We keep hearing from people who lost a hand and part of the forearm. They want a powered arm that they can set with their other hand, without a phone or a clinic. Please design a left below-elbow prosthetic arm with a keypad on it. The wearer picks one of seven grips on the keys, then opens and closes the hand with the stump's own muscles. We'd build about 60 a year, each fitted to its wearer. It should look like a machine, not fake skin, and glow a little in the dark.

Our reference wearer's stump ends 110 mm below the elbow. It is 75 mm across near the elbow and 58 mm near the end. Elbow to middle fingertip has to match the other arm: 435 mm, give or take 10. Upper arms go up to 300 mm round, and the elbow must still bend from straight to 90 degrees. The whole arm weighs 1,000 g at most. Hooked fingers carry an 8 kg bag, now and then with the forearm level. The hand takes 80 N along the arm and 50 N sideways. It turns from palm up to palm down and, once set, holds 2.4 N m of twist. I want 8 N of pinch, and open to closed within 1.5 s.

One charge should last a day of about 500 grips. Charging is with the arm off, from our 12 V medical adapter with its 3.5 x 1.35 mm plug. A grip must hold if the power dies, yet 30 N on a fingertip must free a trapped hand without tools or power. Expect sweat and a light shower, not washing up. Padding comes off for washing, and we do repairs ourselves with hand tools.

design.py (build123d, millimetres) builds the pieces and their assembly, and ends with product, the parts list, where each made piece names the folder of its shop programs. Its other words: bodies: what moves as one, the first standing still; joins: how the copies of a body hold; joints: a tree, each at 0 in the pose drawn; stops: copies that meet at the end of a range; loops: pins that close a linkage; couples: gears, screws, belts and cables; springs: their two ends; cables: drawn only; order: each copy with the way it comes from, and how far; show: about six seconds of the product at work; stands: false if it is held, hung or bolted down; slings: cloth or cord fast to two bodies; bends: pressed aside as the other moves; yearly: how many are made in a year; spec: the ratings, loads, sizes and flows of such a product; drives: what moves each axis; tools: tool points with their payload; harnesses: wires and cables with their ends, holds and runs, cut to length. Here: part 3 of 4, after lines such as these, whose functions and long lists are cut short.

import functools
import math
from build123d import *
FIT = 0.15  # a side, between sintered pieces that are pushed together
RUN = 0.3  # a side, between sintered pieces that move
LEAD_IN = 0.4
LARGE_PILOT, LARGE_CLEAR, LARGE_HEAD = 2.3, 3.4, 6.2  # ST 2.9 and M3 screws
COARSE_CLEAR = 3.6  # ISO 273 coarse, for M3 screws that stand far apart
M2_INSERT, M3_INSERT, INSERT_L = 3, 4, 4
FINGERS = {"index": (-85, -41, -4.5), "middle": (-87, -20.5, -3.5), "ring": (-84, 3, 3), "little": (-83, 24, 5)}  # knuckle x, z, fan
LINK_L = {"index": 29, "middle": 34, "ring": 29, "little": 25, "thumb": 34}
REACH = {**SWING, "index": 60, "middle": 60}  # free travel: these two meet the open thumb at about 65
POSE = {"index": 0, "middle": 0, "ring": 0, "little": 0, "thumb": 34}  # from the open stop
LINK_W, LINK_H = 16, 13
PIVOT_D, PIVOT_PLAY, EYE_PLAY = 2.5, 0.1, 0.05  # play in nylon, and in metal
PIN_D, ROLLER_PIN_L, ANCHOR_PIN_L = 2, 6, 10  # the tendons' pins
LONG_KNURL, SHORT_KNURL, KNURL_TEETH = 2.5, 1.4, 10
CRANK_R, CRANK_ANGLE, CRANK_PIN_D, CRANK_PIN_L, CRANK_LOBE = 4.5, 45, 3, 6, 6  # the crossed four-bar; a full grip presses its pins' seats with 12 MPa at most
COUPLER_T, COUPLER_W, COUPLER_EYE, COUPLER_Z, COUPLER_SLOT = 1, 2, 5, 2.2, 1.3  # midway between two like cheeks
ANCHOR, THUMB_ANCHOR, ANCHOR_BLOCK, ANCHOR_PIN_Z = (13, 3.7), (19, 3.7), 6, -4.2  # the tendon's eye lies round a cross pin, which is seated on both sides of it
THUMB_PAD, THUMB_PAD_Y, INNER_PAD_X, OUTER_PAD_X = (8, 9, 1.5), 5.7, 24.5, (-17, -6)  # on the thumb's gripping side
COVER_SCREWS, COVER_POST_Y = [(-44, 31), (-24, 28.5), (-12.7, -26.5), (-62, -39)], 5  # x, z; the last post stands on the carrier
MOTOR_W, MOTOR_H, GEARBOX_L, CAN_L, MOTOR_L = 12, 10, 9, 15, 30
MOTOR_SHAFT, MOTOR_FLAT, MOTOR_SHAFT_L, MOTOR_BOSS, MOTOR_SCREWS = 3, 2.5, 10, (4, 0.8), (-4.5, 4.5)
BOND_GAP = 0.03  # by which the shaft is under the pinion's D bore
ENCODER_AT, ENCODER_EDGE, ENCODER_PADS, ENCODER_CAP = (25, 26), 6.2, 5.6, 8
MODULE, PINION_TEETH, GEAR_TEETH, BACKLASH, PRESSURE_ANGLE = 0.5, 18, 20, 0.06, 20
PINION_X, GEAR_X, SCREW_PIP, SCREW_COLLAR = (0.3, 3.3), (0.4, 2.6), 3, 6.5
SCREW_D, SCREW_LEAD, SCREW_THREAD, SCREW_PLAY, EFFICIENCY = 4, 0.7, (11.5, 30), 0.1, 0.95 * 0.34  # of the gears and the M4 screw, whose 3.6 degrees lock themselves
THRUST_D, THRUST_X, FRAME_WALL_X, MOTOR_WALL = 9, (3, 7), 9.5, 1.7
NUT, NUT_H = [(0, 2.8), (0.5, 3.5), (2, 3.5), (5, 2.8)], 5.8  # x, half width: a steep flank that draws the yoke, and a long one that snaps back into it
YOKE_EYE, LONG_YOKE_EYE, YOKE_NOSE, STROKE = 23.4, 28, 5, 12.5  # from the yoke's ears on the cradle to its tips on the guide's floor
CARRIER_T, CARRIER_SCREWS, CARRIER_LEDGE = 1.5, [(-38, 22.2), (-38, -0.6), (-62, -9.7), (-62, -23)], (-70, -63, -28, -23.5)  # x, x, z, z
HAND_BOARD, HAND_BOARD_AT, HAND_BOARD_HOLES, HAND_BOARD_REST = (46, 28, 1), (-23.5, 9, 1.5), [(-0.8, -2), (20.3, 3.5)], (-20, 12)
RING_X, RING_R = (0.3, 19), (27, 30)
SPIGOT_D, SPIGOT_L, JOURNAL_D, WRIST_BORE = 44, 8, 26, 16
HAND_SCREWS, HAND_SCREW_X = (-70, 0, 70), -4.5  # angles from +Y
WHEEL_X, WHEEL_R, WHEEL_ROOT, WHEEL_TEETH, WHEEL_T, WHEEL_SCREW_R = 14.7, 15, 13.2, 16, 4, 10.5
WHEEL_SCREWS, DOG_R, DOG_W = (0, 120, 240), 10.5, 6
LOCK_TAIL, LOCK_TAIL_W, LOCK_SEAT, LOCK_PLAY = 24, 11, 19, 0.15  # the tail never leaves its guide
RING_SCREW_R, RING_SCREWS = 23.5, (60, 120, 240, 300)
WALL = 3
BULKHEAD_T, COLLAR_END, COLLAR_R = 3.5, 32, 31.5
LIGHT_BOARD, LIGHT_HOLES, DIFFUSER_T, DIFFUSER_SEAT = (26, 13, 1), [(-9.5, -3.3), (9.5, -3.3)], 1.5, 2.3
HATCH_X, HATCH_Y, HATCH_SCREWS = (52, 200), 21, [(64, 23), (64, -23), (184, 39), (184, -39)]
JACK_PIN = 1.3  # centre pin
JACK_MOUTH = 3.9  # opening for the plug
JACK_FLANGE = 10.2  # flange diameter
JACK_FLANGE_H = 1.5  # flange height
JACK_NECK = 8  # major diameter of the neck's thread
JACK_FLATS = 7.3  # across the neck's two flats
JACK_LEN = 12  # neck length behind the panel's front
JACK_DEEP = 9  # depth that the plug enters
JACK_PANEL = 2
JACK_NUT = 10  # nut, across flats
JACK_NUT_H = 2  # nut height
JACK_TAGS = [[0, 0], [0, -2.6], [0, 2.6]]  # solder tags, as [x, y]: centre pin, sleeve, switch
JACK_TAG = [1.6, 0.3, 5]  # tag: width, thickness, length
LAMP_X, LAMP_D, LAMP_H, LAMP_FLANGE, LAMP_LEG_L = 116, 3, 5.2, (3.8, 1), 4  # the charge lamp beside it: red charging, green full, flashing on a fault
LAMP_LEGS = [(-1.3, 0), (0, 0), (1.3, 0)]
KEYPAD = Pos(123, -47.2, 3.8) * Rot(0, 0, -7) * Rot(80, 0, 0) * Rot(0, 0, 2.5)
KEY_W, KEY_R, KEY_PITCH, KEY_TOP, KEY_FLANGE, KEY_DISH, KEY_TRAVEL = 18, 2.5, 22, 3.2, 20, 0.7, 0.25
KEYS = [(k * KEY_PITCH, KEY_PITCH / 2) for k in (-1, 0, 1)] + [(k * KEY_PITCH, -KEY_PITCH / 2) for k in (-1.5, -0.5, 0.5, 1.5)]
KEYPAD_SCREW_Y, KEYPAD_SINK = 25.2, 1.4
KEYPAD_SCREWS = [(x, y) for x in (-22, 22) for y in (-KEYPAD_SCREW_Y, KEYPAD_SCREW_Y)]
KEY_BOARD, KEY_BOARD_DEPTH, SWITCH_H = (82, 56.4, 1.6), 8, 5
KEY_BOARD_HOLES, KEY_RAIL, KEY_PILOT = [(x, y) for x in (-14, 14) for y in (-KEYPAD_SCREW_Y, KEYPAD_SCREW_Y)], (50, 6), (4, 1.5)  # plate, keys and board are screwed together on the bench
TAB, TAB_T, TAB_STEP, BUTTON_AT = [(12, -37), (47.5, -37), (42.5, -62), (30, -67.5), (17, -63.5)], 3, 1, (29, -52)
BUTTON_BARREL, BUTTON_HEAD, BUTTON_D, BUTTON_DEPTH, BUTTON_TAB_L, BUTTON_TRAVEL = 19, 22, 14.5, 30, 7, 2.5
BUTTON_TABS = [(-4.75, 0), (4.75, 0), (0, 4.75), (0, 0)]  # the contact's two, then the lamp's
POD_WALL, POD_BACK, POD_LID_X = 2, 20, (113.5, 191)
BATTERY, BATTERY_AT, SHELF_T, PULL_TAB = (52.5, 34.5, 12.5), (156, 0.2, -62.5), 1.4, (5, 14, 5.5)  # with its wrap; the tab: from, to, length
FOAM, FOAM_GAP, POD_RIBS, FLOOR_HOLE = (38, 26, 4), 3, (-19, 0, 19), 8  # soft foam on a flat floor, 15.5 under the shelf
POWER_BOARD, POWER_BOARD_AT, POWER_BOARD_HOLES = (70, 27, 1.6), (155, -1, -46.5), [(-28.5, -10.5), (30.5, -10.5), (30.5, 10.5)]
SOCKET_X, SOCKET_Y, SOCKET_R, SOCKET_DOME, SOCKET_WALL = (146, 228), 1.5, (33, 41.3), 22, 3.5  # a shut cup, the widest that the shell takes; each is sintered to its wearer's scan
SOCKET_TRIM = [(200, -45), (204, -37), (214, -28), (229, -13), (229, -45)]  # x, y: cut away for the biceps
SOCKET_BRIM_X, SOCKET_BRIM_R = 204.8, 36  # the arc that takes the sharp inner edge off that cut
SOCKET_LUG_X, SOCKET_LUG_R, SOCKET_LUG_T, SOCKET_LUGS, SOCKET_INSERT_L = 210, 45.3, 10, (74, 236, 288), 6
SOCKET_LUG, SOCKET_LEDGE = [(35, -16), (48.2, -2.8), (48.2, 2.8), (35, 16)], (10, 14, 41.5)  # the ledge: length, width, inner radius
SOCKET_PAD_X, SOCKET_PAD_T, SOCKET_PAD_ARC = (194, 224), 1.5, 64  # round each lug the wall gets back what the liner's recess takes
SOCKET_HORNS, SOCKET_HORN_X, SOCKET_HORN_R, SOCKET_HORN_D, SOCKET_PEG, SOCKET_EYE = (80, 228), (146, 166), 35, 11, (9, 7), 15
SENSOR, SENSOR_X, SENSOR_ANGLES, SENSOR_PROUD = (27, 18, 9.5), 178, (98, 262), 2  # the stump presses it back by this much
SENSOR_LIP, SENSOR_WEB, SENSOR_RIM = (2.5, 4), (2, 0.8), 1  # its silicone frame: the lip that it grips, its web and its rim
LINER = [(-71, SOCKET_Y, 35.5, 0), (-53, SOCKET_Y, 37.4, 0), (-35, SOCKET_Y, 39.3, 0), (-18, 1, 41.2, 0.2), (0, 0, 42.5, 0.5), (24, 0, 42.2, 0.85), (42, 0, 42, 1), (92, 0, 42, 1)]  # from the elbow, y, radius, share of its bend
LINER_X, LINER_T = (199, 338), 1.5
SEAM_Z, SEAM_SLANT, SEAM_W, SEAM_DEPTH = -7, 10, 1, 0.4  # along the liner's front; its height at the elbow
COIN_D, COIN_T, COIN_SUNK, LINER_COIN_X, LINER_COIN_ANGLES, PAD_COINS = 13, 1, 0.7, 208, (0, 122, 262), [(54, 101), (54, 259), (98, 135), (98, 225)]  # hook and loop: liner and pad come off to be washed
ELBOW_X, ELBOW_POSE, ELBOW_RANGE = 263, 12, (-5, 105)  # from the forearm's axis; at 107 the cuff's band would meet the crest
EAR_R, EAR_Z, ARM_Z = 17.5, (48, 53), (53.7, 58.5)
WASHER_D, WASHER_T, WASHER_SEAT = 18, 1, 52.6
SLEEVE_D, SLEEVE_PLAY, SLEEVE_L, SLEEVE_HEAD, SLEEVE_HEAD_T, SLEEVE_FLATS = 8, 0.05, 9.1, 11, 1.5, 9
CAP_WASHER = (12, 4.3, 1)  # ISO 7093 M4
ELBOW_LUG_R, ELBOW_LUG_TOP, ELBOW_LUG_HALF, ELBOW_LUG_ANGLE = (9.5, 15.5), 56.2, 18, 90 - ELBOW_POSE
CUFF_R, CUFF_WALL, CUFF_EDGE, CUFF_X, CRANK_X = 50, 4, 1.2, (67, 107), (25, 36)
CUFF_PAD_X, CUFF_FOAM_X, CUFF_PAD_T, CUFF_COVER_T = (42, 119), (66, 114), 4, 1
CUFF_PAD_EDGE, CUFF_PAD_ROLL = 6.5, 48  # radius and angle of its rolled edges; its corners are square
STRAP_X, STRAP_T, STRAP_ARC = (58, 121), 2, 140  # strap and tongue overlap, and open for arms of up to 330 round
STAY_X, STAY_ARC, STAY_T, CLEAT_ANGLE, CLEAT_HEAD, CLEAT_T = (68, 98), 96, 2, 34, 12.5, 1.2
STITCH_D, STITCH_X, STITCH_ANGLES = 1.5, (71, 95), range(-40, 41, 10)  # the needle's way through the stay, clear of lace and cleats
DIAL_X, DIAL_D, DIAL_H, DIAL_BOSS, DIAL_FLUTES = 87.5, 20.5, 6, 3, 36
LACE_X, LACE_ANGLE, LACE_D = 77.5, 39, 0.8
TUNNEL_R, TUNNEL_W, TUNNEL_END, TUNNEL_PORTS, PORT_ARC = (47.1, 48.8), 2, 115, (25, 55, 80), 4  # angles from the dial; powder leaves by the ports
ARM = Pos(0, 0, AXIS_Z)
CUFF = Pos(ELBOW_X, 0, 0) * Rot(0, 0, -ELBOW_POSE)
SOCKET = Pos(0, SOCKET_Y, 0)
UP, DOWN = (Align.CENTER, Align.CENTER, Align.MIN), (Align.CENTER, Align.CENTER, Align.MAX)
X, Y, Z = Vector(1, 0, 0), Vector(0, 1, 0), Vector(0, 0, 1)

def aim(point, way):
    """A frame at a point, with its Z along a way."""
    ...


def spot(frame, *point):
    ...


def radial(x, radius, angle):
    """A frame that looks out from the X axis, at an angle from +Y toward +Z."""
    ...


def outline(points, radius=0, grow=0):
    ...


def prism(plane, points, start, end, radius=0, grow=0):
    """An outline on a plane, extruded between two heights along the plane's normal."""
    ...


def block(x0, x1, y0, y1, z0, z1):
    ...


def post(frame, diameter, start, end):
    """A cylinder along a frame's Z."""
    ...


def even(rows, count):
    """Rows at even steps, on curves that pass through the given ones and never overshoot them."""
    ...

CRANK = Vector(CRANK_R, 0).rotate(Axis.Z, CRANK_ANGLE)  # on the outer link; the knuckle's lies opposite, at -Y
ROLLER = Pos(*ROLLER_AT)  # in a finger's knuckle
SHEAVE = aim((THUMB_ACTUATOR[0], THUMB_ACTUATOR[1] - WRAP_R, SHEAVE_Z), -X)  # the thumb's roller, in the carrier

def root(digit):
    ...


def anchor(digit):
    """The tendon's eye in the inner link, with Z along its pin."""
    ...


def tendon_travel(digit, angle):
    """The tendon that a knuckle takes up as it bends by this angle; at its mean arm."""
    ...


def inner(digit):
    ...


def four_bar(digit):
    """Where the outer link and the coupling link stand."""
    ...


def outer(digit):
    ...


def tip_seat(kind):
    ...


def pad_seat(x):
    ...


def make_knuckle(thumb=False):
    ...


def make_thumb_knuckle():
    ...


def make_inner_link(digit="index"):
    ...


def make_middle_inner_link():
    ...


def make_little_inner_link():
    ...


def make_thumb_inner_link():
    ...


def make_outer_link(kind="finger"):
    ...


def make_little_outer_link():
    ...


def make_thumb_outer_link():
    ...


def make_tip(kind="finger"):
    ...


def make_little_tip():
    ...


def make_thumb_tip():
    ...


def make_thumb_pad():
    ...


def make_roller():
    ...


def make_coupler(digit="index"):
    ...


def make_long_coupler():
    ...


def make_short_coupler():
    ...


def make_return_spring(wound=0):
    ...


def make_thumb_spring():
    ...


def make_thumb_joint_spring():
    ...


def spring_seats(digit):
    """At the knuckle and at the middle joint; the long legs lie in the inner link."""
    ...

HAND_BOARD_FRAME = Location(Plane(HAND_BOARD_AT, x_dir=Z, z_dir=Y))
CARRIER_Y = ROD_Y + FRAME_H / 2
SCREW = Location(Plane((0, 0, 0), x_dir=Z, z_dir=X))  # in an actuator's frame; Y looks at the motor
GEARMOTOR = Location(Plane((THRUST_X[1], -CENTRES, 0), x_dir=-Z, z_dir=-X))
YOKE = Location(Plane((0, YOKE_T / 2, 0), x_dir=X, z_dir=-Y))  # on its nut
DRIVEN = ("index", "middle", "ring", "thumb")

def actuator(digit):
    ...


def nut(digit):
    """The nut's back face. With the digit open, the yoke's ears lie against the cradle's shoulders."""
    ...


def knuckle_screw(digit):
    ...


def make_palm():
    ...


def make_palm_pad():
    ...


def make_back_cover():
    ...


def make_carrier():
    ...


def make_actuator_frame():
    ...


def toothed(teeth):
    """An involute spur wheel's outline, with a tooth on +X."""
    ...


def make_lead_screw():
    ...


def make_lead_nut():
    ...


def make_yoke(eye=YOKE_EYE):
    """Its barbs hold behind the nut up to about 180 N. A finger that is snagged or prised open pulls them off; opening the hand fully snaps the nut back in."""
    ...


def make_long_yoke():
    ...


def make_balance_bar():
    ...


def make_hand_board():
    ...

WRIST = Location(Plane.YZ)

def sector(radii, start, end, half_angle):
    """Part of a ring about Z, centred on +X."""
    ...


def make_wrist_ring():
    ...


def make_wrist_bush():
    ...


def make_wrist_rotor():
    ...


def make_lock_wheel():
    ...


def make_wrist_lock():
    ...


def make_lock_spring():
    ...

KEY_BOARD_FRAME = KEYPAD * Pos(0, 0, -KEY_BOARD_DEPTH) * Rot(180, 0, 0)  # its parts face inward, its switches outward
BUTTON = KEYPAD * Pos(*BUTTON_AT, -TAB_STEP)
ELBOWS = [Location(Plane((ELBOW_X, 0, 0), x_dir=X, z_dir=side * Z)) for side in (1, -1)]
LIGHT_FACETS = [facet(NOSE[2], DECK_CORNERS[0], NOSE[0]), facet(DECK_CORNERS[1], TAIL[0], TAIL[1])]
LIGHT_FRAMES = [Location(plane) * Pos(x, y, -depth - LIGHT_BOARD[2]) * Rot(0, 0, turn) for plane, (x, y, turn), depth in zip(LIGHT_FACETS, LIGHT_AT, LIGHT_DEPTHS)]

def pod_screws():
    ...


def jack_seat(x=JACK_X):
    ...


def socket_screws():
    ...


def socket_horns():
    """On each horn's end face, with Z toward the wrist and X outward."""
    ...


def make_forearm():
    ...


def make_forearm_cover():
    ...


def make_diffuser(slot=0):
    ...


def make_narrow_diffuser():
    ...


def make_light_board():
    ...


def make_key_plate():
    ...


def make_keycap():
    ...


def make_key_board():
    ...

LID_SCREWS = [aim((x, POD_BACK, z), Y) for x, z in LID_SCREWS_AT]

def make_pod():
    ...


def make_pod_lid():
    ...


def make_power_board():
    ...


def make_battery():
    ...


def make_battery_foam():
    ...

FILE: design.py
# ---------------------------------------------------------------- socket, liner and cuff

SOCKET_TAPER = math.atan((SOCKET_R[1] - SOCKET_R[0]) / (SOCKET_X[1] - SOCKET_X[0] - SOCKET_WALL))


def on_bore(x, angle):
    """A frame on the socket's bore, with Z into its wall and X toward the elbow."""
    radius = SOCKET_R[1] - SOCKET_WALL - (SOCKET_X[1] - x) * math.tan(SOCKET_TAPER)
    return SOCKET * radial(x, radius, angle) * Rot(0, -math.degrees(SOCKET_TAPER), 0)


SENSORS = [on_bore(SENSOR_X, angle) for angle in SENSOR_ANGLES]
DIAL = radial(DIAL_X, CUFF_R + DIAL_BOSS, 180)
LACE_SCREWS = [radial(LACE_X, CUFF_R + 1, 180 + side * LACE_ANGLE) for side in (-1, 1)]
PAD_R = CUFF_R - CUFF_WALL
CLEATS = [radial((LACE_X + DIAL_X) / 2, PAD_R + STAY_T, side * CLEAT_ANGLE) for side in (1, -1)]
LINER_COINS = [on_bore(LINER_COIN_X, angle) * Pos(0, 0, LINER_T + COIN_SUNK) for angle in LINER_COIN_ANGLES]
CUFF_COINS = [radial(x, PAD_R + COIN_SUNK, angle) for x, angle in PAD_COINS]


def stump(less):
    with BuildPart(mode=Mode.PRIVATE) as form:
        with Locations(SOCKET * WRIST * Pos(0, 0, SOCKET_X[0] + less)):
            Cone(SOCKET_R[0] - less, SOCKET_R[1] - less, SOCKET_X[1] - SOCKET_X[0] - less, align=UP)
        fillet(form.edges().filter_by(GeomType.CIRCLE).sort_by(Axis.X)[0], SOCKET_DOME - less)
    return form.part


def round_sensor(grow, start, end):
    length, width = SENSOR[0] / 2 + grow, SENSOR[1] / 2 + grow
    return prism(Plane.XY, [(-length, -width), (length, -width), (length, width), (-length, width)], start, end, 2 + grow)


def make_socket():
    window = SENSOR_WEB[0] + SENSOR_RIM
    with BuildPart() as socket:
        add(stump(0))
        add([stump(-SOCKET_PAD_T) & SOCKET * band(*SOCKET_PAD_X, 30, 50, SOCKET_PAD_ARC, angle) for angle in SOCKET_LUGS])
        for horn in socket_horns():
            with BuildSketch(Plane(horn)):
                Circle(SOCKET_HORN_D / 2)
                add(outline([(0, -SOCKET_HORN_D / 2), (0, SOCKET_HORN_D / 2), (-SOCKET_DOME, SOCKET_HORN_D / 2), (-SOCKET_DOME, -SOCKET_HORN_D / 2)]))
            extrude(amount=SOCKET_HORN_X[0] - SOCKET_HORN_X[1])
            with Locations(horn):
                Cylinder(SOCKET_PEG[0] / 2, SOCKET_PEG[1], align=UP)
        chamfer(socket.edges().group_by(Axis.X)[0], 2 * LEAD_IN)
        add([prism(Plane.XY, SOCKET_TRIM, -50, 50), post(aim((SOCKET_BRIM_X + SOCKET_BRIM_R, 0, 0), -Y), 2 * SOCKET_BRIM_R, 0, 50)], mode=Mode.SUBTRACT)
        for angle in SOCKET_LUGS:
            with BuildSketch(Plane(SOCKET * WRIST).offset(SOCKET_LUG_X)):
                add(outline(SOCKET_LUG, 3), rotation=angle)
            extrude(amount=SOCKET_LUG_T)
        add([seat * round_sensor(window + SENSOR_RIM + 1.6, -3, SENSOR_LIP[1]) for seat in SENSORS])
        add([stump(SOCKET_WALL), stump(SOCKET_WALL - LINER_T).split(Plane.YZ.offset(LINER_X[0]))], mode=Mode.SUBTRACT)  # the liner lies flush, and pads the brim
        for seat in SENSORS:
            add([seat * round_sensor(window, 0, SENSOR_LIP[1]), *(seat * round_sensor(window + SENSOR_RIM + FIT, *span) for span in ((-6, SENSOR_LIP[0]), (SENSOR_LIP[1], 12)))], mode=Mode.SUBTRACT)
        for seat in socket_screws():
            add([post(seat, COARSE_CLEAR, -SOCKET_LUG_T, 0), post(seat, LARGE_HEAD, 0, 10)], mode=Mode.SUBTRACT)
        add([post(seat, COIN_D + 2 * FIT, -3, 0) for seat in LINER_COINS], mode=Mode.SUBTRACT)
    return socket.part


def liner_body(less):
    return Solid.make_loft([Pos(ELBOW_X, 0) * Rot(0, 0, -share * ELBOW_POSE) * Wire.make_circle(r - less, Plane((x, y, 0), x_dir=Y, z_dir=X)) for x, y, r, share in even(LINER, 16)])


def make_liner():
    with BuildPart() as liner:
        add(liner_body(0))
        add(Pos(ELBOW_X, 0, SEAM_Z) * Rot(0, SEAM_SLANT, 0) * block(-100, 100, -70, -25, -SEAM_W / 2, SEAM_W / 2) - liner_body(SEAM_DEPTH), mode=Mode.SUBTRACT)
        add(liner_body(LINER_T), mode=Mode.SUBTRACT)
        add(block(*LINER_X, -70, 60, -60, 60), mode=Mode.INTERSECT)
    return liner.part


def band(x0, x1, r0, r1, arc, middle):
    """Part of a ring about X, centred at an angle from +Y."""
    return Rot(middle, 0, 0) * WRIST * sector((r0, r1), x0, x1, arc / 2)


def make_cuff():
    flare = math.hypot(ARM_Z[1], EAR_R) + 0.3
    with BuildPart() as cuff:
        with BuildSketch() as wall:
            add(outline([(-20, ARM_Z[0] - 0.5), (CRANK_X[0] - 1, ARM_Z[0] - 0.5), (CRANK_X[1] - 4, PAD_R - 1), (CUFF_PAD_X[0] - 3, PAD_R - 1), (CUFF_PAD_X[0], PAD_R), (CUFF_X[1] + 1, PAD_R),
                         (CUFF_X[1] + 1, CUFF_R), (CUFF_X[0] - 8, CUFF_R), (CRANK_X[1], CUFF_R + 1.5), (CRANK_X[0] + 2, flare), (-20, flare)]))
            fillet(wall.vertices().filter_by_position(Axis.X, CRANK_X[0] - 2, CRANK_X[1] + 1), 6)
        revolve(axis=Axis.X)
        with BuildSketch() as side:  # the band and its two arms, seen along the elbow's axis
            add(outline([(0, -EAR_R), (CUFF_X[0], -EAR_R), (CUFF_X[0], -60), (CUFF_X[1], -60), (CUFF_X[1], EAR_R), (0, EAR_R)]))
            fillet(side.vertices().sort_by_distance((CUFF_X[0], -EAR_R))[0], 20)
            fillet(side.vertices().sort_by_distance((CUFF_X[1], EAR_R))[0], 45)
            Circle(EAR_R)
        extrude(amount=ARM_Z[1], both=True, mode=Mode.INTERSECT)
        add(block(-20, CRANK_X[0] - 1, -20, 20, -ARM_Z[0], ARM_Z[0]), mode=Mode.SUBTRACT)
        rim = cuff.edges().filter_by(lambda edge: side.wire().distance_to(((edge @ 0.5).X, (edge @ 0.5).Y, 0)) < 0.01)
        fillet(rim.filter_by(lambda edge: abs((edge % 0.5).Z) < 0.99 or edge.length > CUFF_R), CUFF_EDGE)
        for seat, top, foot in ((DIAL, DIAL_D / 2 + 2, 5), *((s * Pos(0, 0, 1.5), 3.4, 3) for s in LACE_SCREWS)):  # flared bosses
            with BuildSketch(Plane(seat * Rot(90, 0, 0))):
                with BuildLine():
                    flank = ThreePointArc((top, 0), (top + 0.25 * foot, -0.62 * foot - 0.3), (top + foot, -foot - 1.5))
                    Polyline(flank @ 1, (0, -foot - 1.5), (0, 0), flank @ 0)
                make_face()
            revolve(axis=Axis(seat.position, Plane(seat).z_dir))
        add(post(WRIST, 2 * PAD_R, CUFF_X[0] - 5, CUFF_X[1] + 5), mode=Mode.SUBTRACT)
        for x, start in ((DIAL_X, 8), (LACE_X, LACE_ANGLE)):  # the lace runs in shut tunnels, so that the band bears its pull
            for way in (-1, 1):
                add([band(x - TUNNEL_W / 2, x + TUNNEL_W / 2, *TUNNEL_R, TUNNEL_END - start, 180 + way * (start + TUNNEL_END) / 2)]
                    + [band(x - TUNNEL_W / 2, x + TUNNEL_W / 2, 40, TUNNEL_R[1], PORT_ARC, 180 + way * port) for port in TUNNEL_PORTS if port > start], mode=Mode.SUBTRACT)
        add([post(seat, COIN_D + 2 * FIT, -3, 0) for seat in CUFF_COINS], mode=Mode.SUBTRACT)
        with BuildSketch(Plane(DIAL)):
            Circle(9 + FIT)
            Rectangle(16 + 2 * FIT, 20, mode=Mode.INTERSECT)
        extrude(amount=-3.5, mode=Mode.SUBTRACT)
        add([post(DIAL * Pos(0, y), 2.4, -8, 0) for y in (-7, 7)], mode=Mode.SUBTRACT)
        with Locations(DIAL * Pos(0, 0, -6.2) * Rot(180, 0, 0)):
            CounterSinkHole(LARGE_CLEAR / 2, 3.36, 4, 90)
        for seat in LACE_SCREWS:
            add([post(seat, 4.9, 0, 3), post(seat, 2.8, -6, 0)], mode=Mode.SUBTRACT)
            add(seat * block(-TUNNEL_W / 2, TUNNEL_W / 2, -4.2, 4.2, -6, -2), mode=Mode.SUBTRACT)  # the lace's eye lies round the screw, under the nut
            with BuildSketch(Plane(seat).offset(-2)):
                RegularPolygon(2.5 + FIT, 6, major_radius=False)
            extrude(amount=-4, mode=Mode.SUBTRACT)
        for way in (1, -1):
            add([post(aim((0, 0, 0), way * Z), SLEEVE_D + 0.1, 0, 60), post(aim((0, 0, 0), way * Z), CAP_WASHER[0] + 2 * RUN, EAR_Z[0] + SLEEVE_L - 0.1, 60)], mode=Mode.SUBTRACT)
            depth = sorted((way * ARM_Z[0], way * (ELBOW_LUG_TOP + RUN)))
            track = sector((ELBOW_LUG_R[0] - RUN, ELBOW_LUG_R[1] + RUN), *depth, ELBOW_LUG_HALF + (ELBOW_RANGE[1] - ELBOW_RANGE[0]) / 2)
            add([Rot(0, 0, ELBOW_LUG_ANGLE + sum(ELBOW_RANGE) / 2) * track, block(-20, 4, ELBOW_LUG_R[0] - 1, 20, *depth)], mode=Mode.SUBTRACT)  # the stop's track and its way in
    return cuff.part


def make_elbow_sleeve():
    with BuildPart() as sleeve:
        with BuildSketch():
            Circle(SLEEVE_HEAD / 2)
            Rectangle(SLEEVE_FLATS, SLEEVE_HEAD, mode=Mode.INTERSECT)
        extrude(amount=SLEEVE_HEAD_T)
        Cylinder((SLEEVE_D - SLEEVE_PLAY) / 2, SLEEVE_L, align=UP)
        chamfer(sleeve.edges().sort_by(Axis.Z)[-1], LEAD_IN)
        Hole(2)  # M4
    return sleeve.part

def cushion(less=0):
    """The pad's outside as a solid of revolution, drawn on past its rounded edges."""
    run = CUFF_PAD_EDGE * math.sin(math.radians(CUFF_PAD_ROLL))
    with BuildPart(mode=Mode.PRIVATE) as form:
        add(post(WRIST, 2 * (PAD_R - less), CUFF_PAD_X[0] + run - CUFF_PAD_EDGE + less, CUFF_PAD_X[1] - run + CUFF_PAD_EDGE - less))
        fillet(form.edges().filter_by(GeomType.CIRCLE), CUFF_PAD_EDGE - less)
    return form.solids()[0]


def make_pad_cover():
    with BuildPart() as cover:
        add(cushion())
        add(cushion(CUFF_COVER_T), mode=Mode.SUBTRACT)
        add(block(*CUFF_PAD_X, -60, 0, -60, 60), mode=Mode.INTERSECT)
    return cover.part


def make_cuff_pad():
    with BuildPart() as pad:
        add(band(*CUFF_FOAM_X, PAD_R - CUFF_PAD_T, PAD_R - CUFF_COVER_T, 180, 180))
    return pad.part


def make_strap(layer=1):
    with BuildPart() as strap:
        add(band(*STRAP_X, PAD_R - layer * STRAP_T, PAD_R - (layer - 1) * STRAP_T, STRAP_ARC, (-1) ** layer * (90 - STRAP_ARC / 2)))
    return strap.part


def make_tongue():
    return make_strap(2)


def make_lace_stay():
    with BuildPart() as stay:
        add(band(*STAY_X, PAD_R, PAD_R + STAY_T, STAY_ARC, 0))
        fillet(stay.edges().filter_by(GeomType.LINE).filter_by(lambda e: abs(e.length - STAY_T) < 0.01), 5)
        for seat in CLEATS:  # the lace lies on the outer face and is hooked round these
            add([post(seat, DIAL_X - LACE_X - LACE_D, -1, CLEAT_T), post(seat, CLEAT_HEAD, CLEAT_T, 2 * CLEAT_T)])
        add([post(radial(x, PAD_R, angle), STITCH_D, -1, STAY_T + 1) for x in STITCH_X for angle in STITCH_ANGLES], mode=Mode.SUBTRACT)
    return stay.part


# ---------------------------------------------------------------- bought parts

def make_tube(outside, bore, length, align=UP):
    with BuildPart() as tube:
        Cylinder(outside / 2, length, align=align)
        Hole(bore / 2)
    return tube.part


def make_pin(diameter, length, knurl):
    with BuildPart() as pin:
        Cylinder(diameter / 2, length, align=UP)
        chamfer(pin.edges().filter_by(GeomType.CIRCLE), diameter / 10)
        with BuildSketch(Plane.XY.offset(length)):  # the knurl goes in last; its crests stand 0.15 over the diameter and bite
            with PolarLocations(diameter / 2, KNURL_TEETH, 180 / KNURL_TEETH):
                Rectangle(0.15, 0.15, rotation=45)
        extrude(amount=-knurl, mode=Mode.SUBTRACT)
    return pin.part


def make_cap_screw(d, length, head, key):
    """ISO 4762"""
    with BuildPart() as screw:
        Cylinder(head / 2, d, align=UP)
        chamfer(screw.edges().sort_by(Axis.Z)[-1], d / 12)
        Cylinder(d / 2, length, align=DOWN)
        with BuildSketch(Plane.XY.offset(d)):
            RegularPolygon(key / 2, 6, major_radius=False)
        extrude(amount=-0.55 * d, mode=Mode.SUBTRACT)
    return screw.part


def make_countersunk_screw(d, length, key):
    """ISO 10642"""
    with BuildPart() as screw:
        Cone(d / 2, 1.12 * d, 0.62 * d, align=DOWN)
        Cylinder(d / 2, length, align=DOWN)
        with BuildSketch():
            RegularPolygon(key / 2, 6, major_radius=False)
        extrude(amount=-0.44 * d, mode=Mode.SUBTRACT)
    return screw.part


def make_button_screw(d, length, key):
    """ISO 7380"""
    with BuildPart() as screw:
        with BuildSketch(Plane.XZ):
            with BuildLine():
                dome = RadiusArc((0.4 * d, 0.55 * d), (0.95 * d, 0.1 * d), 1.1 * d)
                Polyline(dome @ 1, (0.95 * d, 0), (d / 2, 0), (d / 2, -length), (0, -length), (0, 0.55 * d), dome @ 0)
            make_face()
        revolve(axis=Axis.Z)
        with BuildSketch(Plane.XY.offset(0.55 * d)):
            RegularPolygon(key / 2, 6, major_radius=False)
        extrude(amount=-0.35 * d, mode=Mode.SUBTRACT)
    return screw.part


def make_tapping_screw(d, length):
    with BuildPart() as screw:
        Cylinder(0.95 * d, 0.83 * d, align=UP)
        fillet(screw.edges().sort_by(Axis.Z)[-1], 0.33 * d)
        Cylinder(d / 2, length - 0.8 * d, align=DOWN)
        with Locations((0, 0, -length)):
            Cone(0.1 * d, d / 2, 0.8 * d, align=UP)
        with Locations(Pos(0, 0, 0.83 * d), Pos(0, 0, 0.83 * d) * Rot(0, 0, 90)):
            Box(d, d / 4, 0.9 * d, mode=Mode.SUBTRACT)
    return screw.part


def make_gearmotor():
    """N20: the gearbox's face lies on Z = 0, the shaft points to +Z, the encoder's pads lie toward +Y."""
    with BuildPart() as motor:
        Box(MOTOR_W, MOTOR_H, GEARBOX_L, align=DOWN)
        Cylinder(MOTOR_BOSS[0] / 2, MOTOR_BOSS[1], align=UP)
        with BuildSketch(Plane.XY.offset(-GEARBOX_L)):
            Circle(MOTOR_W / 2)
            Rectangle(MOTOR_W, MOTOR_H, mode=Mode.INTERSECT)
        extrude(amount=-CAN_L)
        add([block(0.2 - MOTOR_W / 2, MOTOR_W / 2 - 0.2, -MOTOR_H / 2, ENCODER_EDGE, -ENCODER_AT[1], -ENCODER_AT[0]), post(Pos(), ENCODER_CAP, -MOTOR_L, -GEARBOX_L)])
        add([post(Pos(), MOTOR_SHAFT + 0.06, -GEARBOX_L / 2, 1), *(post(Pos(x, 0), 1.6, -2, 0) for x in MOTOR_SCREWS)], mode=Mode.SUBTRACT)
    return motor.part


def make_motor_shaft(less=BOND_GAP):
    with BuildPart() as shaft:
        add(post(Pos(), MOTOR_SHAFT - less, -GEARBOX_L / 2, MOTOR_SHAFT_L))
        add(block(-2, 2, MOTOR_FLAT - (MOTOR_SHAFT + less) / 2, 2, 1, MOTOR_SHAFT_L), mode=Mode.SUBTRACT)
    return shaft.part


def make_pinion():
    bore = make_motor_shaft(less=0)
    with BuildPart() as pinion:
        with BuildSketch(Plane.XY.offset(THRUST_X[1] - PINION_X[1])):
            add(toothed(PINION_TEETH))
        extrude(amount=PINION_X[1] - PINION_X[0])
        add(bore, mode=Mode.SUBTRACT)
    return pinion.part


def make_thrust_bearing(turning=False):
    start, end = (THRUST_X[0], THRUST_X[0] + 1.2) if turning else (THRUST_X[0] + 1.2, THRUST_X[1])
    with BuildPart() as ring:
        add(post(Pos(), THRUST_D - 0.2 * turning, start, end))
        add(post(Pos(), SCREW_D + 0.2 * (not turning), start, end), mode=Mode.SUBTRACT)
    return ring.part


def make_nut(d, flats, height):
    with BuildPart() as nut:
        with BuildSketch():
            RegularPolygon(flats / 2, 6, major_radius=False)
            Circle(d / 2, mode=Mode.SUBTRACT)
        extrude(amount=height)
    return nut.part


def make_switch_body():
    with BuildPart() as switch:
        Box(6, 6, 3.5, align=UP)
        with GridLocations(0, 4.5, 1, 2):
            Box(9, 0.7, 0.3, align=UP)
        add(post(Pos(), 3.7, 2.7 - KEY_TRAVEL, 4), mode=Mode.SUBTRACT)
    return switch.part


def make_switch_plunger():
    with BuildPart() as plunger:
        add(post(Pos(), 3.5, 2.7, SWITCH_H))
    return plunger.part


def make_button_body():
    with BuildPart() as button:
        Cylinder(BUTTON_HEAD / 2, 2, align=UP)
        chamfer(button.edges().sort_by(Axis.Z)[-1], 1.3)
        Cylinder(BUTTON_BARREL / 2, 16, align=DOWN)  # M19 x 1
        Cylinder(BUTTON_BARREL / 2 - 1, BUTTON_DEPTH, align=DOWN)
        with Locations(*[(x, y, -BUTTON_DEPTH) for x, y in BUTTON_TABS]):
            Box(0.5, 2.8, BUTTON_TAB_L, align=DOWN)
        add([post(Pos(), BUTTON_D + 1.5, 0.5, 3), post(Pos(), BUTTON_D - 1.8, -0.5 - BUTTON_TRAVEL, 3)], mode=Mode.SUBTRACT)
    return button.part


def make_button_cap():
    with BuildPart() as cap:
        add(post(Pos(), BUTTON_D - 2, -0.5, 2.2))
        fillet(cap.edges().sort_by(Axis.Z)[-1], 0.25)
    return cap.part


def make_jack_body():
    with BuildPart() as body:
        Cylinder(JACK_NECK / 2, JACK_LEN, align=(Align.CENTER, Align.CENTER, Align.MAX))
        Box(JACK_NECK, JACK_FLATS, 2 * JACK_LEN, mode=Mode.INTERSECT)  # two flats keep it from turning
        Cylinder(JACK_FLANGE / 2, JACK_FLANGE_H, align=(Align.CENTER, Align.CENTER, Align.MIN))
        chamfer(body.edges().group_by(Axis.Z)[-1], 0.5)
        with Locations((0, 0, JACK_FLANGE_H)):
            Cylinder(JACK_MOUTH / 2, JACK_DEEP, align=(Align.CENTER, Align.CENTER, Align.MAX), mode=Mode.SUBTRACT)
    return body.part


def make_jack_metal():
    wide, thick, long = JACK_TAG
    with BuildPart() as metal:
        with Locations((0, 0, JACK_FLANGE_H - JACK_DEEP)):
            Cylinder(JACK_PIN / 2, JACK_DEEP - 1, align=(Align.CENTER, Align.CENTER, Align.MIN))
        fillet(metal.edges().group_by(Axis.Z)[-1], 0.3 * JACK_PIN)
        for x, y in JACK_TAGS:
            with Locations((x, y, -JACK_LEN - long / 2)):
                Box(wide, thick, long)
            with Locations(Location((x, y, -JACK_LEN - 0.65 * long), (90, 0, 0))):
                Cylinder(0.28 * wide, 2, mode=Mode.SUBTRACT)  # wire eye
    return metal.part


def make_jack_nut():
    with BuildPart() as nut:
        with BuildSketch(Plane.XY.offset(-JACK_PANEL)):
            RegularPolygon(JACK_NUT / 2, 6, major_radius=False, rotation=30)
            Circle(JACK_NECK / 2 + 0.02, mode=Mode.SUBTRACT)
        extrude(amount=-JACK_NUT_H)
    return nut.part


def make_lamp():
    with BuildPart() as lamp:
        Cylinder(LAMP_D / 2, LAMP_H, align=UP)
        fillet(lamp.edges().sort_by(Axis.Z)[-1], LAMP_D / 2 - 0.1)
        Cylinder(LAMP_FLANGE[0] / 2, LAMP_FLANGE[1], align=UP)
        with Locations(*LAMP_LEGS):
            Box(0.5, 0.5, LAMP_LEG_L, align=DOWN)
    return lamp.part


def make_sensor():
    with BuildPart() as sensor:
        add(round_sensor(0, 0.5 - SENSOR_PROUD, SENSOR[2] - SENSOR_PROUD))
        with Locations((0, 0, -SENSOR_PROUD)):
            with GridLocations(9, 0, 3, 1):
                Box(4, 12, 0.5, align=UP)  # electrodes
    return sensor.part


def make_sensor_frame():
    """A grommet that seals the socket's window; its web springs the sensor onto the skin."""
    window, low, high = SENSOR_WEB[0] + SENSOR_RIM, SENSOR_LIP[0] - SENSOR_RIM, SENSOR_LIP[1] + SENSOR_RIM
    with BuildPart() as frame:
        add([round_sensor(window + FIT, low, high), round_sensor(window + SENSOR_RIM, low, SENSOR_LIP[0]), round_sensor(window + SENSOR_RIM, SENSOR_LIP[1], high)])
        add([round_sensor(SENSOR_WEB[0], low + SENSOR_WEB[1], high), round_sensor(0, low, high)], mode=Mode.SUBTRACT)
    return frame.part


def make_coin():
    with BuildPart() as coin:
        Cylinder(COIN_D / 2, COIN_T, align=DOWN)
    return coin.part


def make_dial_base():
    with BuildPart() as base:
        with BuildSketch():
            Circle(9)
            Rectangle(16, 20, mode=Mode.INTERSECT)
        extrude(amount=-3.5)
        Cylinder(7, 3.5, align=UP)
        add(post(Pos(), 3, -3.5, 2.5), mode=Mode.SUBTRACT)  # M3
    return base.part


def make_dial_knob():
    with BuildPart() as knob:
        add(post(Pos(), DIAL_D, RUN, DIAL_H))
        chamfer(knob.edges().sort_by(Axis.Z)[-1], 0.9)
        with PolarLocations(DIAL_D / 2 + 0.1, DIAL_FLUTES):
            Cylinder(0.6, DIAL_H, align=UP, mode=Mode.SUBTRACT)
        add([post(Pos(), 14.1, 0, 3.5), post(Pos(), 3.4, DIAL_H - 0.5, DIAL_H)], mode=Mode.SUBTRACT)
        with BuildSketch(Plane.XY.offset(DIAL_H)):
            RegularPolygon(0.8, 6, major_radius=False)
        extrude(amount=-1.7, mode=Mode.SUBTRACT)
    return knob.part


# ---------------------------------------------------------------- assembly

DIGITS = list(LINK_L)
FLIP = Rot(180, 0, 0)
BAR = nut("ring") * Pos(LONG_YOKE_EYE, 0, 0) * SCREW
SWITCHES = [KEYPAD * Pos(x, y, -KEY_BOARD_DEPTH) for x, y in KEYS]
CRANK_PINS = [place(d) * Pos(CRANK.X, side * CRANK.Y, COUPLER_Z - CRANK_PIN_L / 2) for d in DIGITS for place, side in ((root, -1), (outer, 1))]
ROLLERS = [root(d) * ROLLER for d in FINGERS] + [SHEAVE]
TENDON_PINS = [place * Pos(0, 0, -ROLLER_PIN_L / 2) for place in ROLLERS + [BAR * Rot(-90, 0, 0)]]
LAMP = jack_seat(LAMP_X) * Pos(0, 0, -WALL - LAMP_FLANGE[1])
THUMB_PADS = [inner("thumb") * pad_seat(INNER_PAD_X), *(outer("thumb") * tip_seat("thumb") * pad_seat(x) for x in OUTER_PAD_X)]

if __name__ == "__main__":
    knuckle, inner_link, outer_link, tip, spring = make_knuckle(), make_inner_link(), make_outer_link(), make_tip(), make_return_spring()
    coupler, long_coupler, roller, thumb_pad = make_coupler(), make_long_coupler(), make_roller(), make_thumb_pad()
    frame, lead_screw, lead_nut, yoke = make_actuator_frame(), make_lead_screw(), make_lead_nut(), make_yoke()
    gearmotor, motor_shaft, pinion, motor_screw = make_gearmotor(), make_motor_shaft(), make_pinion(), make_cap_screw(1.6, 3, 3, 1.5)
    thrust_bearing, thrust_washer = make_thrust_bearing(), make_thrust_bearing(True)
    keycap, switch, plunger = make_keycap(), make_switch_body(), make_switch_plunger()
    light_board, sensor, sensor_frame, sleeve, coin = make_light_board(), make_sensor(), make_sensor_frame(), make_elbow_sleeve(), make_coin()
    pivot_pin, crank_pin = make_pin(PIVOT_D, LINK_W, LONG_KNURL), make_pin(CRANK_PIN_D, CRANK_PIN_L, SHORT_KNURL)
    tendon_pin, anchor_pin = make_pin(PIN_D, ROLLER_PIN_L, SHORT_KNURL), make_pin(PIN_D, ANCHOR_PIN_L, LONG_KNURL)
    washer, cap_washer = make_tube(WASHER_D, SLEEVE_D + 0.2, WASHER_T), make_tube(*CAP_WASHER)
    m2_insert, m3_insert = make_tube(M2_INSERT, 2, INSERT_L, DOWN), make_tube(M3_INSERT, 3, INSERT_L, DOWN)
    small_screw, long_screw, shell_screw = (make_tapping_screw(*size) for size in ((2.2, 6.5), (2.2, 13), (2.9, 9.5)))
    socket_screw, socket_insert = make_cap_screw(3, 16, 5.5, 2.5), make_tube(M3_INSERT, 3, SOCKET_INSERT_L, DOWN)
    cover_screw, lace_screw, frame_screw = make_cap_screw(2, 6, 3.8, 1.5), make_cap_screw(2.5, 5, 4.5, 2), make_cap_screw(3, 8, 5.5, 2.5)
    lid_screw, hand_screw, elbow_screw = make_countersunk_screw(2, 6, 1.3), make_countersunk_screw(3, 8, 2), make_button_screw(4, 8, 2.5)
    keypad_screw, lace_nut = make_cap_screw(2, 6, 3.8, 1.5), make_nut(2.5, 5, 2)
    assembly = Compound(children=[
        ARM * make_forearm(),  # Forearm shell-1
        ARM * make_forearm_cover(),  # Forearm cover-1
        *[ARM * aim((x, HATCH_Y, z), Y) * m3_insert for x, z in HATCH_SCREWS],  # M3 insert
        *[ARM * aim((x, HATCH_Y + 3.5, z), Y) * frame_screw for x, z in HATCH_SCREWS],  # Frame screw
        ARM * KEYPAD * make_key_plate(),  # Key plate-1
        *[ARM * KEYPAD * Pos(x, y) * keycap for x, y in KEYS],  # Keycap
        ARM * KEY_BOARD_FRAME * make_key_board(),  # Keypad board-1
        *[ARM * place * switch for place in SWITCHES],  # Key switch
        *[ARM * place * plunger for place in SWITCHES],  # Key switch plunger
        *[ARM * KEYPAD * Pos(x, y, -KEYPAD_SINK) * keypad_screw for x, y in KEYPAD_SCREWS],  # Keypad screw
        *[ARM * KEYPAD * Pos(x, y, -WALL) * m2_insert for x, y in KEYPAD_SCREWS],  # M2 insert
        *[ARM * KEY_BOARD_FRAME * Pos(x, y, KEY_BOARD[2]) * small_screw for x, y in KEY_BOARD_HOLES],  # Small screw
        ARM * Location(LIGHT_FACETS[0].offset(-DIFFUSER_SEAT - DIFFUSER_T)) * make_diffuser(),  # Wrist diffuser-1
        ARM * Location(LIGHT_FACETS[1].offset(-DIFFUSER_SEAT - DIFFUSER_T)) * make_narrow_diffuser(),  # Narrow diffuser-1
        *[ARM * place * light_board for place in LIGHT_FRAMES],  # Light board
        *[ARM * place * Pos(hole) * FLIP * small_screw for place in LIGHT_FRAMES for hole in LIGHT_HOLES],  # Small screw
        ARM * BUTTON * make_button_body(),  # Power button-1
        ARM * BUTTON * Pos(0, 0, 0.5) * make_tube(BUTTON_D + 1.5, BUTTON_D - 1.8, 1.5),  # Power button light ring-1
        ARM * BUTTON * make_button_cap(),  # Power button cap-1
        ARM * BUTTON * Pos(0, 0, -TAB_T) * FLIP * make_nut(BUTTON_BARREL, BUTTON_HEAD, 3),  # Power button nut-1
        ARM * jack_seat() * make_jack_body(),  # Charging socket-1
        ARM * jack_seat() * make_jack_metal(),  # Charging socket contacts-1
        ARM * jack_seat() * Pos(0, 0, JACK_PANEL - WALL) * make_jack_nut(),  # Charging socket nut-1
        ARM * LAMP * make_lamp(),  # Charge lamp-1
        ARM * make_pod(),  # Pod-1
        ARM * make_pod_lid(),  # Pod lid-1
        *[ARM * place * shell_screw for place in pod_screws()],  # Shell screw
        *[ARM * place * Pos(0, 0, -POD_WALL) * m2_insert for place in LID_SCREWS],  # M2 insert
        *[ARM * place * lid_screw for place in LID_SCREWS],  # Lid screw
        ARM * Pos(BATTERY_AT) * make_battery(),  # Battery-1
        ARM * Pos(BATTERY_AT) * Pos(0, 0, -FOAM_GAP) * make_battery_foam(),  # Battery foam-1
        ARM * Pos(POWER_BOARD_AT) * make_power_board(),  # Power board-1
        *[ARM * Pos(POWER_BOARD_AT) * Pos(x, y, POWER_BOARD[2]) * small_screw for x, y in POWER_BOARD_HOLES],  # Small screw
        ARM * make_socket(),  # Limb socket-1
        *[ARM * place * socket_screw for place in socket_screws()],  # Socket screw
        *[ARM * place * Pos(0, 0, -SOCKET_LUG_T) * socket_insert for place in socket_screws()],  # Socket insert
        *[ARM * place * sensor for place in SENSORS],  # Muscle sensor
        *[ARM * place * sensor_frame for place in SENSORS],  # Sensor frame
        ARM * make_liner(),  # Liner-1
        *[ARM * place * coin for place in LINER_COINS + [CUFF * seat for seat in CUFF_COINS]],  # Hook and loop coin
        *[ARM * place * Pos(0, 0, EAR_Z[0]) * sleeve for place in ELBOWS],  # Elbow sleeve
        *[ARM * place * Pos(0, 0, WASHER_SEAT) * washer for place in ELBOWS],  # Elbow washer
        *[ARM * place * Pos(0, 0, EAR_Z[0] + SLEEVE_L) * cap_washer for place in ELBOWS],  # Cap washer
        *[ARM * place * Pos(0, 0, EAR_Z[0] + SLEEVE_L + CAP_WASHER[2]) * elbow_screw for place in ELBOWS],  # Elbow screw
        ARM * CUFF * make_cuff(),  # Cuff-1
        ARM * CUFF * make_cuff_pad(),  # Cuff pad-1
        ARM * CUFF * make_pad_cover(),  # Pad cover-1
        ARM * CUFF * make_strap(),  # Cuff strap-1
        ARM * CUFF * make_tongue(),  # Cuff tongue-1
        ARM * CUFF * make_lace_stay(),  # Lace stay-1
        ARM * CUFF * DIAL * make_dial_base(),  # Dial base-1
        ARM * CUFF * DIAL * make_dial_knob(),  # Dial knob-1
        ARM * CUFF * DIAL * Pos(0, 0, -6.2) * FLIP * hand_screw,  # Countersunk screw-1
        *[ARM * CUFF * place * lace_screw for place in LACE_SCREWS],  # Lace screw
        *[ARM * CUFF * place * Pos(0, 0, -2) * FLIP * lace_nut for place in LACE_SCREWS],  # Lace nut
        ARM * WRIST * make_wrist_ring(),  # Wrist ring-1
        ARM * WRIST * Pos(0, 0, WHEEL_X) * FLIP * make_wrist_bush(),  # Wrist bush-1
        ARM * WRIST * make_wrist_rotor(),  # Wrist rotor-1
        ARM * WRIST * Pos(0, 0, WHEEL_X) * make_lock_wheel(),  # Lock wheel-1
        ARM * WRIST * Pos(0, 0, WHEEL_X) * make_wrist_lock(),  # Wrist lock-1
        ARM * aim((WHEEL_X + WHEEL_T / 2, -LOCK_SEAT, 0), -Y) * make_lock_spring(),  # Lock spring-1
        *[ARM * WRIST * Rot(0, 0, a) * Pos(WHEEL_SCREW_R, 0, WHEEL_X + WHEEL_T) * long_screw for a in WHEEL_SCREWS],  # Long screw
        *[ARM * WRIST * Rot(0, 0, a) * Pos(RING_SCREW_R, 0, RING_X[1] + 1) * m3_insert for a in RING_SCREWS],  # M3 insert
        *[ARM * WRIST * Rot(0, 0, a) * Pos(RING_SCREW_R, 0, RING_X[1] + BULKHEAD_T) * frame_screw for a in RING_SCREWS],  # Frame screw
        *[ARM * radial(HAND_SCREW_X, SPIGOT_D / 2 - 0.1, a) * m3_insert for a in HAND_SCREWS],  # M3 insert
        *[ARM * radial(HAND_SCREW_X, RING_R[0] - 1.2, a) * hand_screw for a in HAND_SCREWS],  # Countersunk screw
        ARM * make_palm(),  # Palm-1
        ARM * make_palm_pad(),  # Palm pad-1
        ARM * make_back_cover(),  # Back cover-1
        *[ARM * aim((x, COVER_POST_Y, z), Y) * m2_insert for x, z in COVER_SCREWS],  # M2 insert
        *[ARM * aim((x, COVER_POST_Y + 2, z), Y) * cover_screw for x, z in COVER_SCREWS],  # Cover screw
        ARM * make_carrier(),  # Actuator carrier-1
        *[ARM * aim((x, CARRIER_Y + CARRIER_T, z), Y) * small_screw for x, z in CARRIER_SCREWS],  # Small screw
        ARM * HAND_BOARD_FRAME * make_hand_board(),  # Hand board-1
        *[ARM * HAND_BOARD_FRAME * Pos(x, y, HAND_BOARD[2]) * small_screw for x, y in HAND_BOARD_HOLES],  # Small screw
        *[ARM * actuator(d) * frame for d in DRIVEN],  # Actuator frame
        *[ARM * actuator(d) * GEARMOTOR * gearmotor for d in DRIVEN],  # Gearmotor
        *[ARM * actuator(d) * GEARMOTOR * motor_shaft for d in DRIVEN],  # Gearmotor shaft
        *[ARM * actuator(d) * GEARMOTOR * Pos(x, 0, MOTOR_WALL) * motor_screw for d in DRIVEN for x in MOTOR_SCREWS],  # Motor screw
        *[ARM * actuator(d) * GEARMOTOR * pinion for d in DRIVEN],  # Pinion
        *[ARM * actuator(d) * SCREW * thrust_bearing for d in DRIVEN],  # Thrust bearing
        *[ARM * actuator(d) * SCREW * thrust_washer for d in DRIVEN],  # Thrust bearing washer
        *[ARM * actuator(d) * SCREW * lead_screw for d in DRIVEN],  # Lead screw
        *[ARM * nut(d) * Rot(90, 0, 0) * lead_nut for d in DRIVEN],  # Lead nut
        *[ARM * nut(d) * YOKE * yoke for d in DRIVEN if d != "ring"],  # Slip yoke
        ARM * nut("ring") * YOKE * make_long_yoke(),  # Long slip yoke-1
        ARM * BAR * make_balance_bar(),  # Balance bar-1
        *[ARM * place * roller for place in ROLLERS],  # Tendon roller
        *[ARM * root(d) * knuckle for d in FINGERS],  # Knuckle
        ARM * root("thumb") * make_thumb_knuckle(),  # Thumb knuckle-1
        *[ARM * knuckle_screw(d) * long_screw for d in FINGERS],  # Long screw
        ARM * knuckle_screw("thumb") * small_screw,  # Small screw-18
        *[ARM * inner(d) * inner_link for d in ("index", "ring")],  # Inner link
        ARM * inner("middle") * make_middle_inner_link(),  # Middle inner link-1
        ARM * inner("little") * make_little_inner_link(),  # Little inner link-1
        ARM * inner("thumb") * make_thumb_inner_link(),  # Thumb inner link-1
        *[ARM * outer(d) * outer_link for d in DIGITS[:3]],  # Outer link
        ARM * outer("little") * make_little_outer_link(),  # Little outer link-1
        ARM * outer("thumb") * make_thumb_outer_link(),  # Thumb outer link-1
        *[ARM * outer(d) * tip_seat("finger") * tip for d in DIGITS[:3]],  # Finger tip
        ARM * outer("little") * tip_seat("little") * make_little_tip(),  # Little tip-1
        ARM * outer("thumb") * tip_seat("thumb") * make_thumb_tip(),  # Thumb tip-1
        *[ARM * four_bar(d)[1] * coupler for d in ("index", "ring")],  # Coupling link
        *[ARM * four_bar(d)[1] * long_coupler for d in ("middle", "thumb")],  # Long coupling link
        ARM * four_bar("little")[1] * make_short_coupler(),  # Short coupling link-1
        *[ARM * place(d) * Pos(0, 0, -LINK_W / 2) * pivot_pin for d in DIGITS for place in (root, outer)],  # Pivot pin
        *[ARM * place * crank_pin for place in CRANK_PINS],  # Crank pin
        *[ARM * place * tendon_pin for place in TENDON_PINS],  # Tendon pin
        *[ARM * inner(d) * anchor(d) * Pos(0, 0, ANCHOR_PIN_Z) * anchor_pin for d in DIGITS],  # Anchor pin
        *[ARM * place * thumb_pad for place in THUMB_PADS],  # Thumb pad
        *[ARM * place * spring for d in FINGERS for place in spring_seats(d)],  # Return spring
        ARM * spring_seats("thumb")[0] * make_thumb_spring(),  # Thumb spring-1
        ARM * spring_seats("thumb")[1] * make_thumb_joint_spring(),  # Thumb joint spring-1
    ])


# ---------------------------------------------------------------- product

def at(frame, *point):
    return [round(v, 5) for v in spot(ARM * frame, *(point or (0, 0, 0)))]


def way(frame, *direction):
    return [round(v, 5) for v in spot(frame, *(direction or (0, 0, 1))) - frame.position]


def here(*point):
    return at(Pos(), *point)


def some(name, first, last):
    return [f"{name}-{n}" for n in range(first, last + 1)]


def put(copies, direction, travel):
    return {"put": [copies] if isinstance(copies, str) else copies, "from": list(direction), "travel": travel}


def steer(copy, *moves):
    return {"put": [copy], "path": [list(Vector(direction) * travel) for direction, travel in moves]}


def made(name, material, finish, **more):
    return {name: {"folder": name.lower().replace(" ", "_"), "material": material, "finish": finish, **more}}


def unit(bought, material, finish, grams, **more):
    return {"bought": bought, "material": material, "finish": finish, "grams": grams, **more}


def thread(male, d, pitch, start, end):
    return {"male": male, "d": d, "pitch": pitch, "from": list(start), "to": list(end)}


WHITE, SPRING_STEEL = "#f1efe8 plastic", "stainless spring steel 301"
SINTERED = ["Forearm shell", "Key plate", "Pod", "Pod lid", "Cuff", "Lace stay", "Wrist ring", "Wrist rotor", "Palm", "Back cover", "Actuator carrier", "Actuator frame",
            "Knuckle", "Thumb knuckle", "Inner link", "Middle inner link", "Little inner link", "Thumb inner link", "Outer link", "Little outer link", "Thumb outer link"]
N20 = "micro metal gear motor N20, high power, 6 V, 30:1, 1000 rpm, stall 0.056 N m at 1.6 A (Pololu 2212), with capped magnetic encoder, 12 counts a turn"
THRUST_BEARING = "miniature thrust ball bearing F4-9M, 4 x 9 x 4, 640 N static"
EMG = "dry EMG electrode with amplifier, gain 1000, 3.3 V 3 mA, sealed, 100 k in each contact, in its silicone suspension frame"
PUSH_BUTTON = "panel push button 19 mm, latching, flush, 5 A, blue ring light 6 V"
JACK = "DC barrel socket, panel 3.5 x 1.35, M8, 12 V 1 A"
KEY_SWITCH = "tactile switch 6 x 6 x 5, surface mount, 5 N"
REEL = "lace dial 20 mm with spool, ratchet and pull release"

pieces = {
    **{key: piece for name in SINTERED for key, piece in made(name, "PA12", WHITE).items()},
    **made("Forearm cover", "PA12", WHITE, inside="#2c2626 paint"),
    **made("Limb socket", "PA12", "#3a3632 plastic"),
    **made("Palm pad", "PA12", "#232c40 paint"),
    **made("Keycap", "resin", "#9aa0aa plastic"),
    **made("Finger tip", "silicone", "black rubber"), **made("Little tip", "silicone", "black rubber"), **made("Thumb tip", "silicone", "black rubber"),
    **made("Coupling link", SPRING_STEEL, "stainless steel"), **made("Long coupling link", SPRING_STEEL, "stainless steel"), **made("Short coupling link", SPRING_STEEL, "stainless steel"),
    **made("Return spring", SPRING_STEEL, "blackened steel"),
    **made("Thumb spring", SPRING_STEEL, "blackened steel"), **made("Thumb joint spring", SPRING_STEEL, "blackened steel"),
    **made("Lock spring", "stainless steel 304", "stainless steel"),
    **made("Tendon roller", "phosphor bronze", "#3a3028 metal"), **made("Balance bar", "aluminium 6061-T6", "aluminium"), **made("Thumb pad", "rubber", "black rubber"),
    **made("Wrist bush", "acetal (POM)", "white plastic"), **made("Lock wheel", "aluminium 6061-T6", "aluminium"), **made("Wrist lock", "aluminium 6061-T6", "aluminium"),
    **made("Elbow sleeve", "stainless steel 303", "stainless steel", threads=[thread(False, 4, 0.7, (0, 0, 0), (0, 0, SLEEVE_L))]),
    **made("Wrist diffuser", "acrylic", "#b9a8ee plastic"), **made("Narrow diffuser", "acrylic", "#4b3aa8 plastic"),
    **made("Liner", "fabric", "#cfccc2 fabric"),
    **made("Cuff pad", "foam", "#cfccc2 foam"), **made("Pad cover", "fabric", "#cfccc2 fabric"), **made("Cuff strap", "fabric", "black fabric"), **made("Cuff tongue", "fabric", "black fabric"),
    **made("Battery foam", "foam", "black foam"),
    **made("Hand board", "FR4", "green"), **made("Keypad board", "FR4", "green"), **made("Power board", "FR4", "green"), **made("Light board", "FR4", "green"),
    **made("Lead screw", "stainless steel 303", "stainless steel", threads=[thread(True, SCREW_D, SCREW_LEAD, *((0, 0, z) for z in SCREW_THREAD))]),

    **made("Lead nut", "phosphor bronze", "bronze", threads=[thread(False, SCREW_D, SCREW_LEAD, (0, 0, 0), (NUT[-1][0], 0, 0))]),  # thread and flanks are greased
    **made("Slip yoke", SPRING_STEEL, "stainless steel"), **made("Long slip yoke", SPRING_STEEL, "stainless steel"),
    "Gearmotor": unit(N20, "steel", "zinc steel", 10, threads=[thread(False, 1.6, 0.35, (x, 0, 0), (x, 0, -1.5)) for x in MOTOR_SCREWS]),
    "Gearmotor shaft": unit(N20, "steel", "steel", 0.7),
    "Pinion": unit(f"spur pinion, module {MODULE}, {PINION_TEETH} teeth, 3 wide, D bore 3", "brass", "brass", 1.4),
    "Thrust bearing": unit(THRUST_BEARING, "bearing steel 100Cr6", "steel", 0.8), "Thrust bearing washer": unit(THRUST_BEARING, "bearing steel 100Cr6", "steel", 0.4),
    "Charge lamp": unit("LED 3 mm, red and green, common anode, 20 mA", "epoxy", "white plastic", 0.15),
    "Battery": unit("protected lithium polymer pack 2S 603450, 7.4 V 1200 mAh, 6 A, with protection board, balancer, thermistor and pull tab", "lithium polymer", "blue plastic", 46),
    "Muscle sensor": unit(EMG, "ABS", "dark grey plastic", 5),
    "Sensor frame": unit(EMG, "silicone", "grey rubber", 1),
    "Hook and loop coin": unit("hook and loop coin 13, moulded low profile, mated pair", "fabric", "black fabric", 0.1),
    "Power button": unit(PUSH_BUTTON, "stainless steel 304", "stainless steel", 21.4, threads=[thread(True, BUTTON_BARREL, 1, (0, 0, 0), (0, 0, -16))]),
    "Power button light ring": unit(PUSH_BUTTON, "PC", "#3f8cff plastic", 0.2),
    "Power button cap": unit(PUSH_BUTTON, "stainless steel 304", "chrome", 3.6),
    "Power button nut": unit(PUSH_BUTTON, "nickel brass", "nickel", 4.2, threads=[thread(False, BUTTON_BARREL, 1, (0, 0, 0), (0, 0, 3))]),
    "Charging socket": unit(JACK, "pa6, glass-filled", "black plastic", 0.79, threads=[thread(True, JACK_NECK, 0.75, (0, 0, -JACK_LEN), (0, 0, 0))]),
    "Charging socket contacts": unit(JACK, "brass, nickel-plated", "nickel", 0.18),
    "Charging socket nut": unit(JACK, "brass, nickel-plated", "nickel", 0.62, threads=[thread(False, JACK_NECK, 0.75, (0, 0, -3.9), (0, 0, -2.1))]),
    "Key switch": unit(KEY_SWITCH, "PA6", "black plastic", 0.25),
    "Key switch plunger": unit(KEY_SWITCH, "acetal (POM)", "grey plastic", 0.03),
    "Dial base": unit(REEL, "PC", WHITE, 3, threads=[thread(False, 3, 0.5, (0, 0, -3.5), (0, 0, 2.5))]),
    "Dial knob": unit(REEL, "PC", "#d5d6da plastic", 2),
    "Elbow washer": unit("PTFE washer 8.2 x 18 x 1", "PTFE", "white plastic", 0.4),
    "Cap washer": unit("large washer 4.3 x 12 x 1, ISO 7093", "stainless steel 304", "stainless steel", 0.8),
    **{name: unit(f"knurled pin {size}, straight knurl at one end, hardened and ground", "stainless steel 420", "stainless steel", grams)
       for name, size, grams in (("Pivot pin", "2.5 x 16", 0.6), ("Crank pin", "3 x 6", 0.32), ("Tendon pin", "2 x 6", 0.14), ("Anchor pin", "2 x 10", 0.24))},
    "Keypad screw": {"bought": "ISO4762 M2x6", "finish": "blackened steel"},
    **{name: {"bought": size, "finish": "stainless steel"} for name, size in {
        "Small screw": "TAPPING 2.2x6.5", "Long screw": "TAPPING 2.2x13", "Shell screw": "TAPPING 2.9x9.5", "Socket screw": "ISO4762 M3x16", "Motor screw": "ISO4762 M1.6x3",
        "Cover screw": "ISO4762 M2x6", "Lace screw": "ISO4762 M2.5x5", "Frame screw": "ISO4762 M3x8",
        "Lid screw": "ISO10642 M2x6", "Countersunk screw": "ISO10642 M3x8", "Elbow screw": "ISO7380 M4x8", "Lace nut": "ISO4032 M2.5"}.items()},
    "M2 insert": {"bought": "INSERT M2x4"}, "M3 insert": {"bought": "INSERT M3x4"}, "Socket insert": {"bought": "INSERT M3x6"},
}

PARTS = {"index": ("Knuckle-1", "Inner link-1", "Outer link-1", "Finger tip-1", "Coupling link-1", "Pivot pin-1", "Pivot pin-2", "Return spring-1", "Return spring-2"),
         "middle": ("Knuckle-2", "Middle inner link-1", "Outer link-2", "Finger tip-2", "Long coupling link-1", "Pivot pin-3", "Pivot pin-4", "Return spring-3", "Return spring-4"),
         "ring": ("Knuckle-3", "Inner link-2", "Outer link-3", "Finger tip-3", "Coupling link-2", "Pivot pin-5", "Pivot pin-6", "Return spring-5", "Return spring-6"),
         "little": ("Knuckle-4", "Little inner link-1", "Little outer link-1", "Little tip-1", "Short coupling link-1", "Pivot pin-7", "Pivot pin-8", "Return spring-7", "Return spring-8"),
         "thumb": ("Thumb knuckle-1", "Thumb inner link-1", "Thumb outer link-1", "Thumb tip-1", "Long coupling link-2", "Pivot pin-9", "Pivot pin-10", "Thumb spring-1", "Thumb joint spring-1")}
YOKES = {"index": "Slip yoke-1", "middle": "Slip yoke-2", "ring": "Long slip yoke-1", "thumb": "Slip yoke-3"}
LOCK_MIDDLE = WHEEL_X + WHEEL_T / 2
TRAVEL = {d: [-tendon_travel(d, POSE[d]), tendon_travel(d, REACH[d] - POSE[d])] for d in DIGITS}
MOTOR = {d: "ring" if d == "little" else d for d in DIGITS}
SHARE = {d: 0.5 if MOTOR[d] == "ring" else 1 for d in DIGITS}
